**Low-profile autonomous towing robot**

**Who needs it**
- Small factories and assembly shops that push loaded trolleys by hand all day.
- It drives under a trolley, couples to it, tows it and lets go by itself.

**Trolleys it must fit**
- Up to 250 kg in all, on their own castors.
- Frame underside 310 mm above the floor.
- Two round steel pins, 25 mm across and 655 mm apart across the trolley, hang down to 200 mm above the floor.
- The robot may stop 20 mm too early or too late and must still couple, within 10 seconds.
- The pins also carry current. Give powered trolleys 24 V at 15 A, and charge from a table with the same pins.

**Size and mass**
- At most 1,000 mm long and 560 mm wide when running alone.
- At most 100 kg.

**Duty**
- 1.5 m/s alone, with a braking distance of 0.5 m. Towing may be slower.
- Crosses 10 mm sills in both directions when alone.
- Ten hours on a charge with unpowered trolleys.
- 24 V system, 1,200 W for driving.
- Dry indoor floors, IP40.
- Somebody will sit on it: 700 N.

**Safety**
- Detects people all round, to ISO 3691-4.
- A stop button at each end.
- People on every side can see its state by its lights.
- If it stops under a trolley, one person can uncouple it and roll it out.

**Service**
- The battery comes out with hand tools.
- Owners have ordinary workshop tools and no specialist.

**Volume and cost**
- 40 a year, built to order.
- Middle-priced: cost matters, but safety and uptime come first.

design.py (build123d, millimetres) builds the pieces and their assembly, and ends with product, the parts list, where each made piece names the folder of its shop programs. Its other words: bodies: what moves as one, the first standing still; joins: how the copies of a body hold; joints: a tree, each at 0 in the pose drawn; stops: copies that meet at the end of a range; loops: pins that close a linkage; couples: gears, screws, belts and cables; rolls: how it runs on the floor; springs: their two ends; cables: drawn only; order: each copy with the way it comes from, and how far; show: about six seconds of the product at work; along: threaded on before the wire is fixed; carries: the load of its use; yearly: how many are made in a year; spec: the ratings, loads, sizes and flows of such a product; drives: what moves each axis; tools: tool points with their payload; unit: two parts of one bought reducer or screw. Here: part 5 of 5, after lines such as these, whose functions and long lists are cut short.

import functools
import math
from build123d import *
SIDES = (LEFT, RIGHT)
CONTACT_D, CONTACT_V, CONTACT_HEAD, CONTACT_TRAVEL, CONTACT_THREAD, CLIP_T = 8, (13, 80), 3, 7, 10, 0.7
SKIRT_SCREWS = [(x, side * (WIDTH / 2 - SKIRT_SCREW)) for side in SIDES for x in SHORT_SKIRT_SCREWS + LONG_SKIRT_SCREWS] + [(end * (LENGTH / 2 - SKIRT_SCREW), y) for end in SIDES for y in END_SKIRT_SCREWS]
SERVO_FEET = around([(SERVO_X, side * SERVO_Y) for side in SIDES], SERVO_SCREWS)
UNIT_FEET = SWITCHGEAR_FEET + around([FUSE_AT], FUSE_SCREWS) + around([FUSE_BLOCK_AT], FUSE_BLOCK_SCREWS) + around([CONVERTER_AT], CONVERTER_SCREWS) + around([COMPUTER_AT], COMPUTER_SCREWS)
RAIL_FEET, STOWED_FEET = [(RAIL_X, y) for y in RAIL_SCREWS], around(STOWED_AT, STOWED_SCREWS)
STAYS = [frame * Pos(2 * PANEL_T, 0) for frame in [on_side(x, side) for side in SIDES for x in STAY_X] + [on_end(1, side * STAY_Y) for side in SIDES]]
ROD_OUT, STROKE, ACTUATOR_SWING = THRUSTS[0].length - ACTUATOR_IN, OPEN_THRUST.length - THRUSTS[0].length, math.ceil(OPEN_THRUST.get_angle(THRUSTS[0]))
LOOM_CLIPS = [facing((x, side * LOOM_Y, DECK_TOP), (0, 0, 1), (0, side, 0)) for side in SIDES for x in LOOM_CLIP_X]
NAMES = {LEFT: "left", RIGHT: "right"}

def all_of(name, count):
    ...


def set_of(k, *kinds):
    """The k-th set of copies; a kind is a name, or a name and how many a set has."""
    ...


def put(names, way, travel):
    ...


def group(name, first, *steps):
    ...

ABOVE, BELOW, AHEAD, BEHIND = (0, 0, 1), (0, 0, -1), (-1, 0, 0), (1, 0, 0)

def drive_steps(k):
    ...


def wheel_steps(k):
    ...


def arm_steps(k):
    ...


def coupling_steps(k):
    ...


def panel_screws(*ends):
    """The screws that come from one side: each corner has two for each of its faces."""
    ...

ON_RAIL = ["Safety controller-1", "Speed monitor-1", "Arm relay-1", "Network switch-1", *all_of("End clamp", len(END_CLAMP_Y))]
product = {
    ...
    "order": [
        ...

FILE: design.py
        group("deck", "Deck-1", *[put(f"@upper corner {n}", ABOVE, 10) for n in range(1, 5)], put(all_of("Upper corner screw", 4), BELOW, 25),
              put("@hinge block 1", ABOVE, 10), put("@hinge block 2", ABOVE, 10), put("Latch block-1", ABOVE, 10), put(all_of("Block screw", 6), BELOW, 30)),
        put("@deck", ABOVE, 30), put(all_of("Deck screw", 4), ABOVE, 30),
        *drive_steps(0), *drive_steps(1),  # each goes in and out from the side, under the deck
        put(["Left front skirt-1", "Left rear skirt-1"], (0, -1, 0), 30), put(["Right front skirt-1", "Right rear skirt-1"], (0, 1, 0), 30), put("End skirt-1", AHEAD, 30), put("End skirt-2", BEHIND, 30),
        put(all_of("Skirt screw", len(SKIRT_SCREWS)), BELOW, 10), *wheel_steps(0), *wheel_steps(1),
        put(all_of("Servo drive", 2), ABOVE, 150), put(all_of("Floor unit screw", len(SERVO_FEET)), ABOVE, 15),  # through their hatches in the deck
        put([*all_of("Contactor", 3), *set_of(0, "Precharge relay", "Minus block", "Main fuse", "Charging diode", "Fuse block", "Converter", "Computer", "Rail")], ABOVE, 110),
        put(all_of("Deck unit screw", len(UNIT_FEET)) + all_of("Rail screw", 2), ABOVE, 15), *[put(module, ABOVE, 110) for module in ON_RAIL],
        put(["Contactor link-1", *set_of(0, ("Power lug", 2))], ABOVE, 20), put(all_of("Stud nut", 6), ABOVE, 20),
        put(all_of("Standoff", 4), ABOVE, 10), put("Coupling board-1", ABOVE, 100), put(all_of("Board screw", 4), ABOVE, 10),
        group("camera", "Camera bracket-1", put(["Camera-1", *all_of("Camera lens", 3)], AHEAD, 15), put(all_of("Camera screw", 2), BEHIND, 12)),
        put("@camera", ABOVE, 20), put(all_of("Camera bracket screw", 2), ABOVE, 15),
        put(all_of("Loom clip", len(LOOM_CLIPS)) + all_of("Panel stay", len(STAYS)), ABOVE, 45), put(all_of("Loom screw", len(LOOM_CLIPS)) + all_of("Stay screw", len(STAYS)), ABOVE, 15),
        *[group(f"stowed sensor {k + 1}", set_of(k, "Stowed sensor"), put(set_of(2 * k, "Stowed sensor nut"), ABOVE, 30), put(set_of(k, "Sensor bracket"), BELOW, 30), put(set_of(2 * k + 1, "Stowed sensor nut"), BELOW, 25)) for k in (0, 1)],
        put("@stowed sensor 1", ABOVE, 20), put("@stowed sensor 2", ABOVE, 20), put(all_of("Sensor bracket screw", len(STOWED_FEET)), ABOVE, 15),
        group("strap", "Battery strap-1", put(all_of("Strap pad", 2), BELOW, 50)),
        put("Battery-1", ABOVE, 200), put("@strap", ABOVE, 50), put(all_of("Strap screw", 2), ABOVE, 15),
        *arm_steps(0), *arm_steps(1),
        group("coupling", "Cross bar-1", put(all_of("Anchor dowel", 2), ABOVE, 12), put("Actuator anchor-1", ABOVE, 12), put(all_of("Anchor screw", 2), ABOVE, 50),
              put(all_of("Cable clip", 2), ABOVE, 15), put(all_of("Clip screw", 2), ABOVE, 15), *coupling_steps(0), *coupling_steps(1)),
        put("@coupling", ABOVE, 100), *[put(set_of(k, "Hinge pin"), (0, side, 0), 50) for k, side in enumerate(SIDES)], put(all_of("Hinge screw", 2), ABOVE, 12), put(["Latch body-1", "Latch plunger-1"], AHEAD, 38),
        *[group(f"{NAMES[side]} side", set_of(k, "Side liner"), put(set_of(k, "Side panel"), (0, side, 0), 10)) for k, side in enumerate(SIDES)],
        *[put(f"@{NAMES[side]} side", (0, side, 0), 15) for side in SIDES],
        group("front", "Front liner-1", put("Front panel-1", AHEAD, 10), put(set_of(0, "Stop body", "Stop head"), AHEAD, 20), put("Stop nut-1", BEHIND, 15), put("Stop contacts-1", BEHIND, 15)),
        group("rear", "Rear liner-1", put("Rear panel-1", BEHIND, 10), put(set_of(1, "Stop body", "Stop head"), BEHIND, 20), put(["Start button-1", "Brake button-1", "Charging socket-1"], BEHIND, 45),
              put(["Isolator-1", "Isolator knob-1"], BEHIND, 70), put(["Release cup-1", "Release handle-1"], BEHIND, 60),
              put(["Stop nut-2", *set_of(0, "Start button nut", "Brake button nut", "Socket nut", "Isolator nut", "Release nut")], AHEAD, 65), put("Stop contacts-2", AHEAD, 15),
              put(set_of(1, ("Power lug", 2)), AHEAD, 20), put(set_of(3, ("Stud nut", 2)), AHEAD, 20)),
        put("@front", AHEAD, 55), put("@rear", BEHIND, 70),
        put(panel_screws((0, 0), (1, 1)), (0, -1, 0), 15), put(panel_screws((1, 0), (2, 1)), BEHIND, 15), put(panel_screws((2, 0), (3, 1)), (0, 1, 0), 15), put(panel_screws((3, 0), (0, 1)), AHEAD, 15),
        group("top", "Top plate-1", put(all_of("Batten", 2), BELOW, 10), put("Keel-1", BELOW, 10)),
        put("@top", ABOVE, 110), put(all_of("Top bush", 4), ABOVE, 10), put(all_of("Top screw", 4), ABOVE, 20),
    ],
    "show": [
        {"light": True, "seconds": 0.3},
        {"move": {"roll": 500}, "seconds": 1.4},
        {"move": {"left rod": round(STROKE) - 1, "right rod": round(STROKE) - 1}, "seconds": 1.6},
        {"move": {"left contact": CONTACT_TRAVEL, "right contact": CONTACT_TRAVEL}, "seconds": 0.3},
        {"move": {"roll": 1200}, "seconds": 1.6},
        {"move": {"left contact": 0, "right contact": 0, "left rod": 0, "right rod": 0}, "seconds": 1.4},
    ],
}
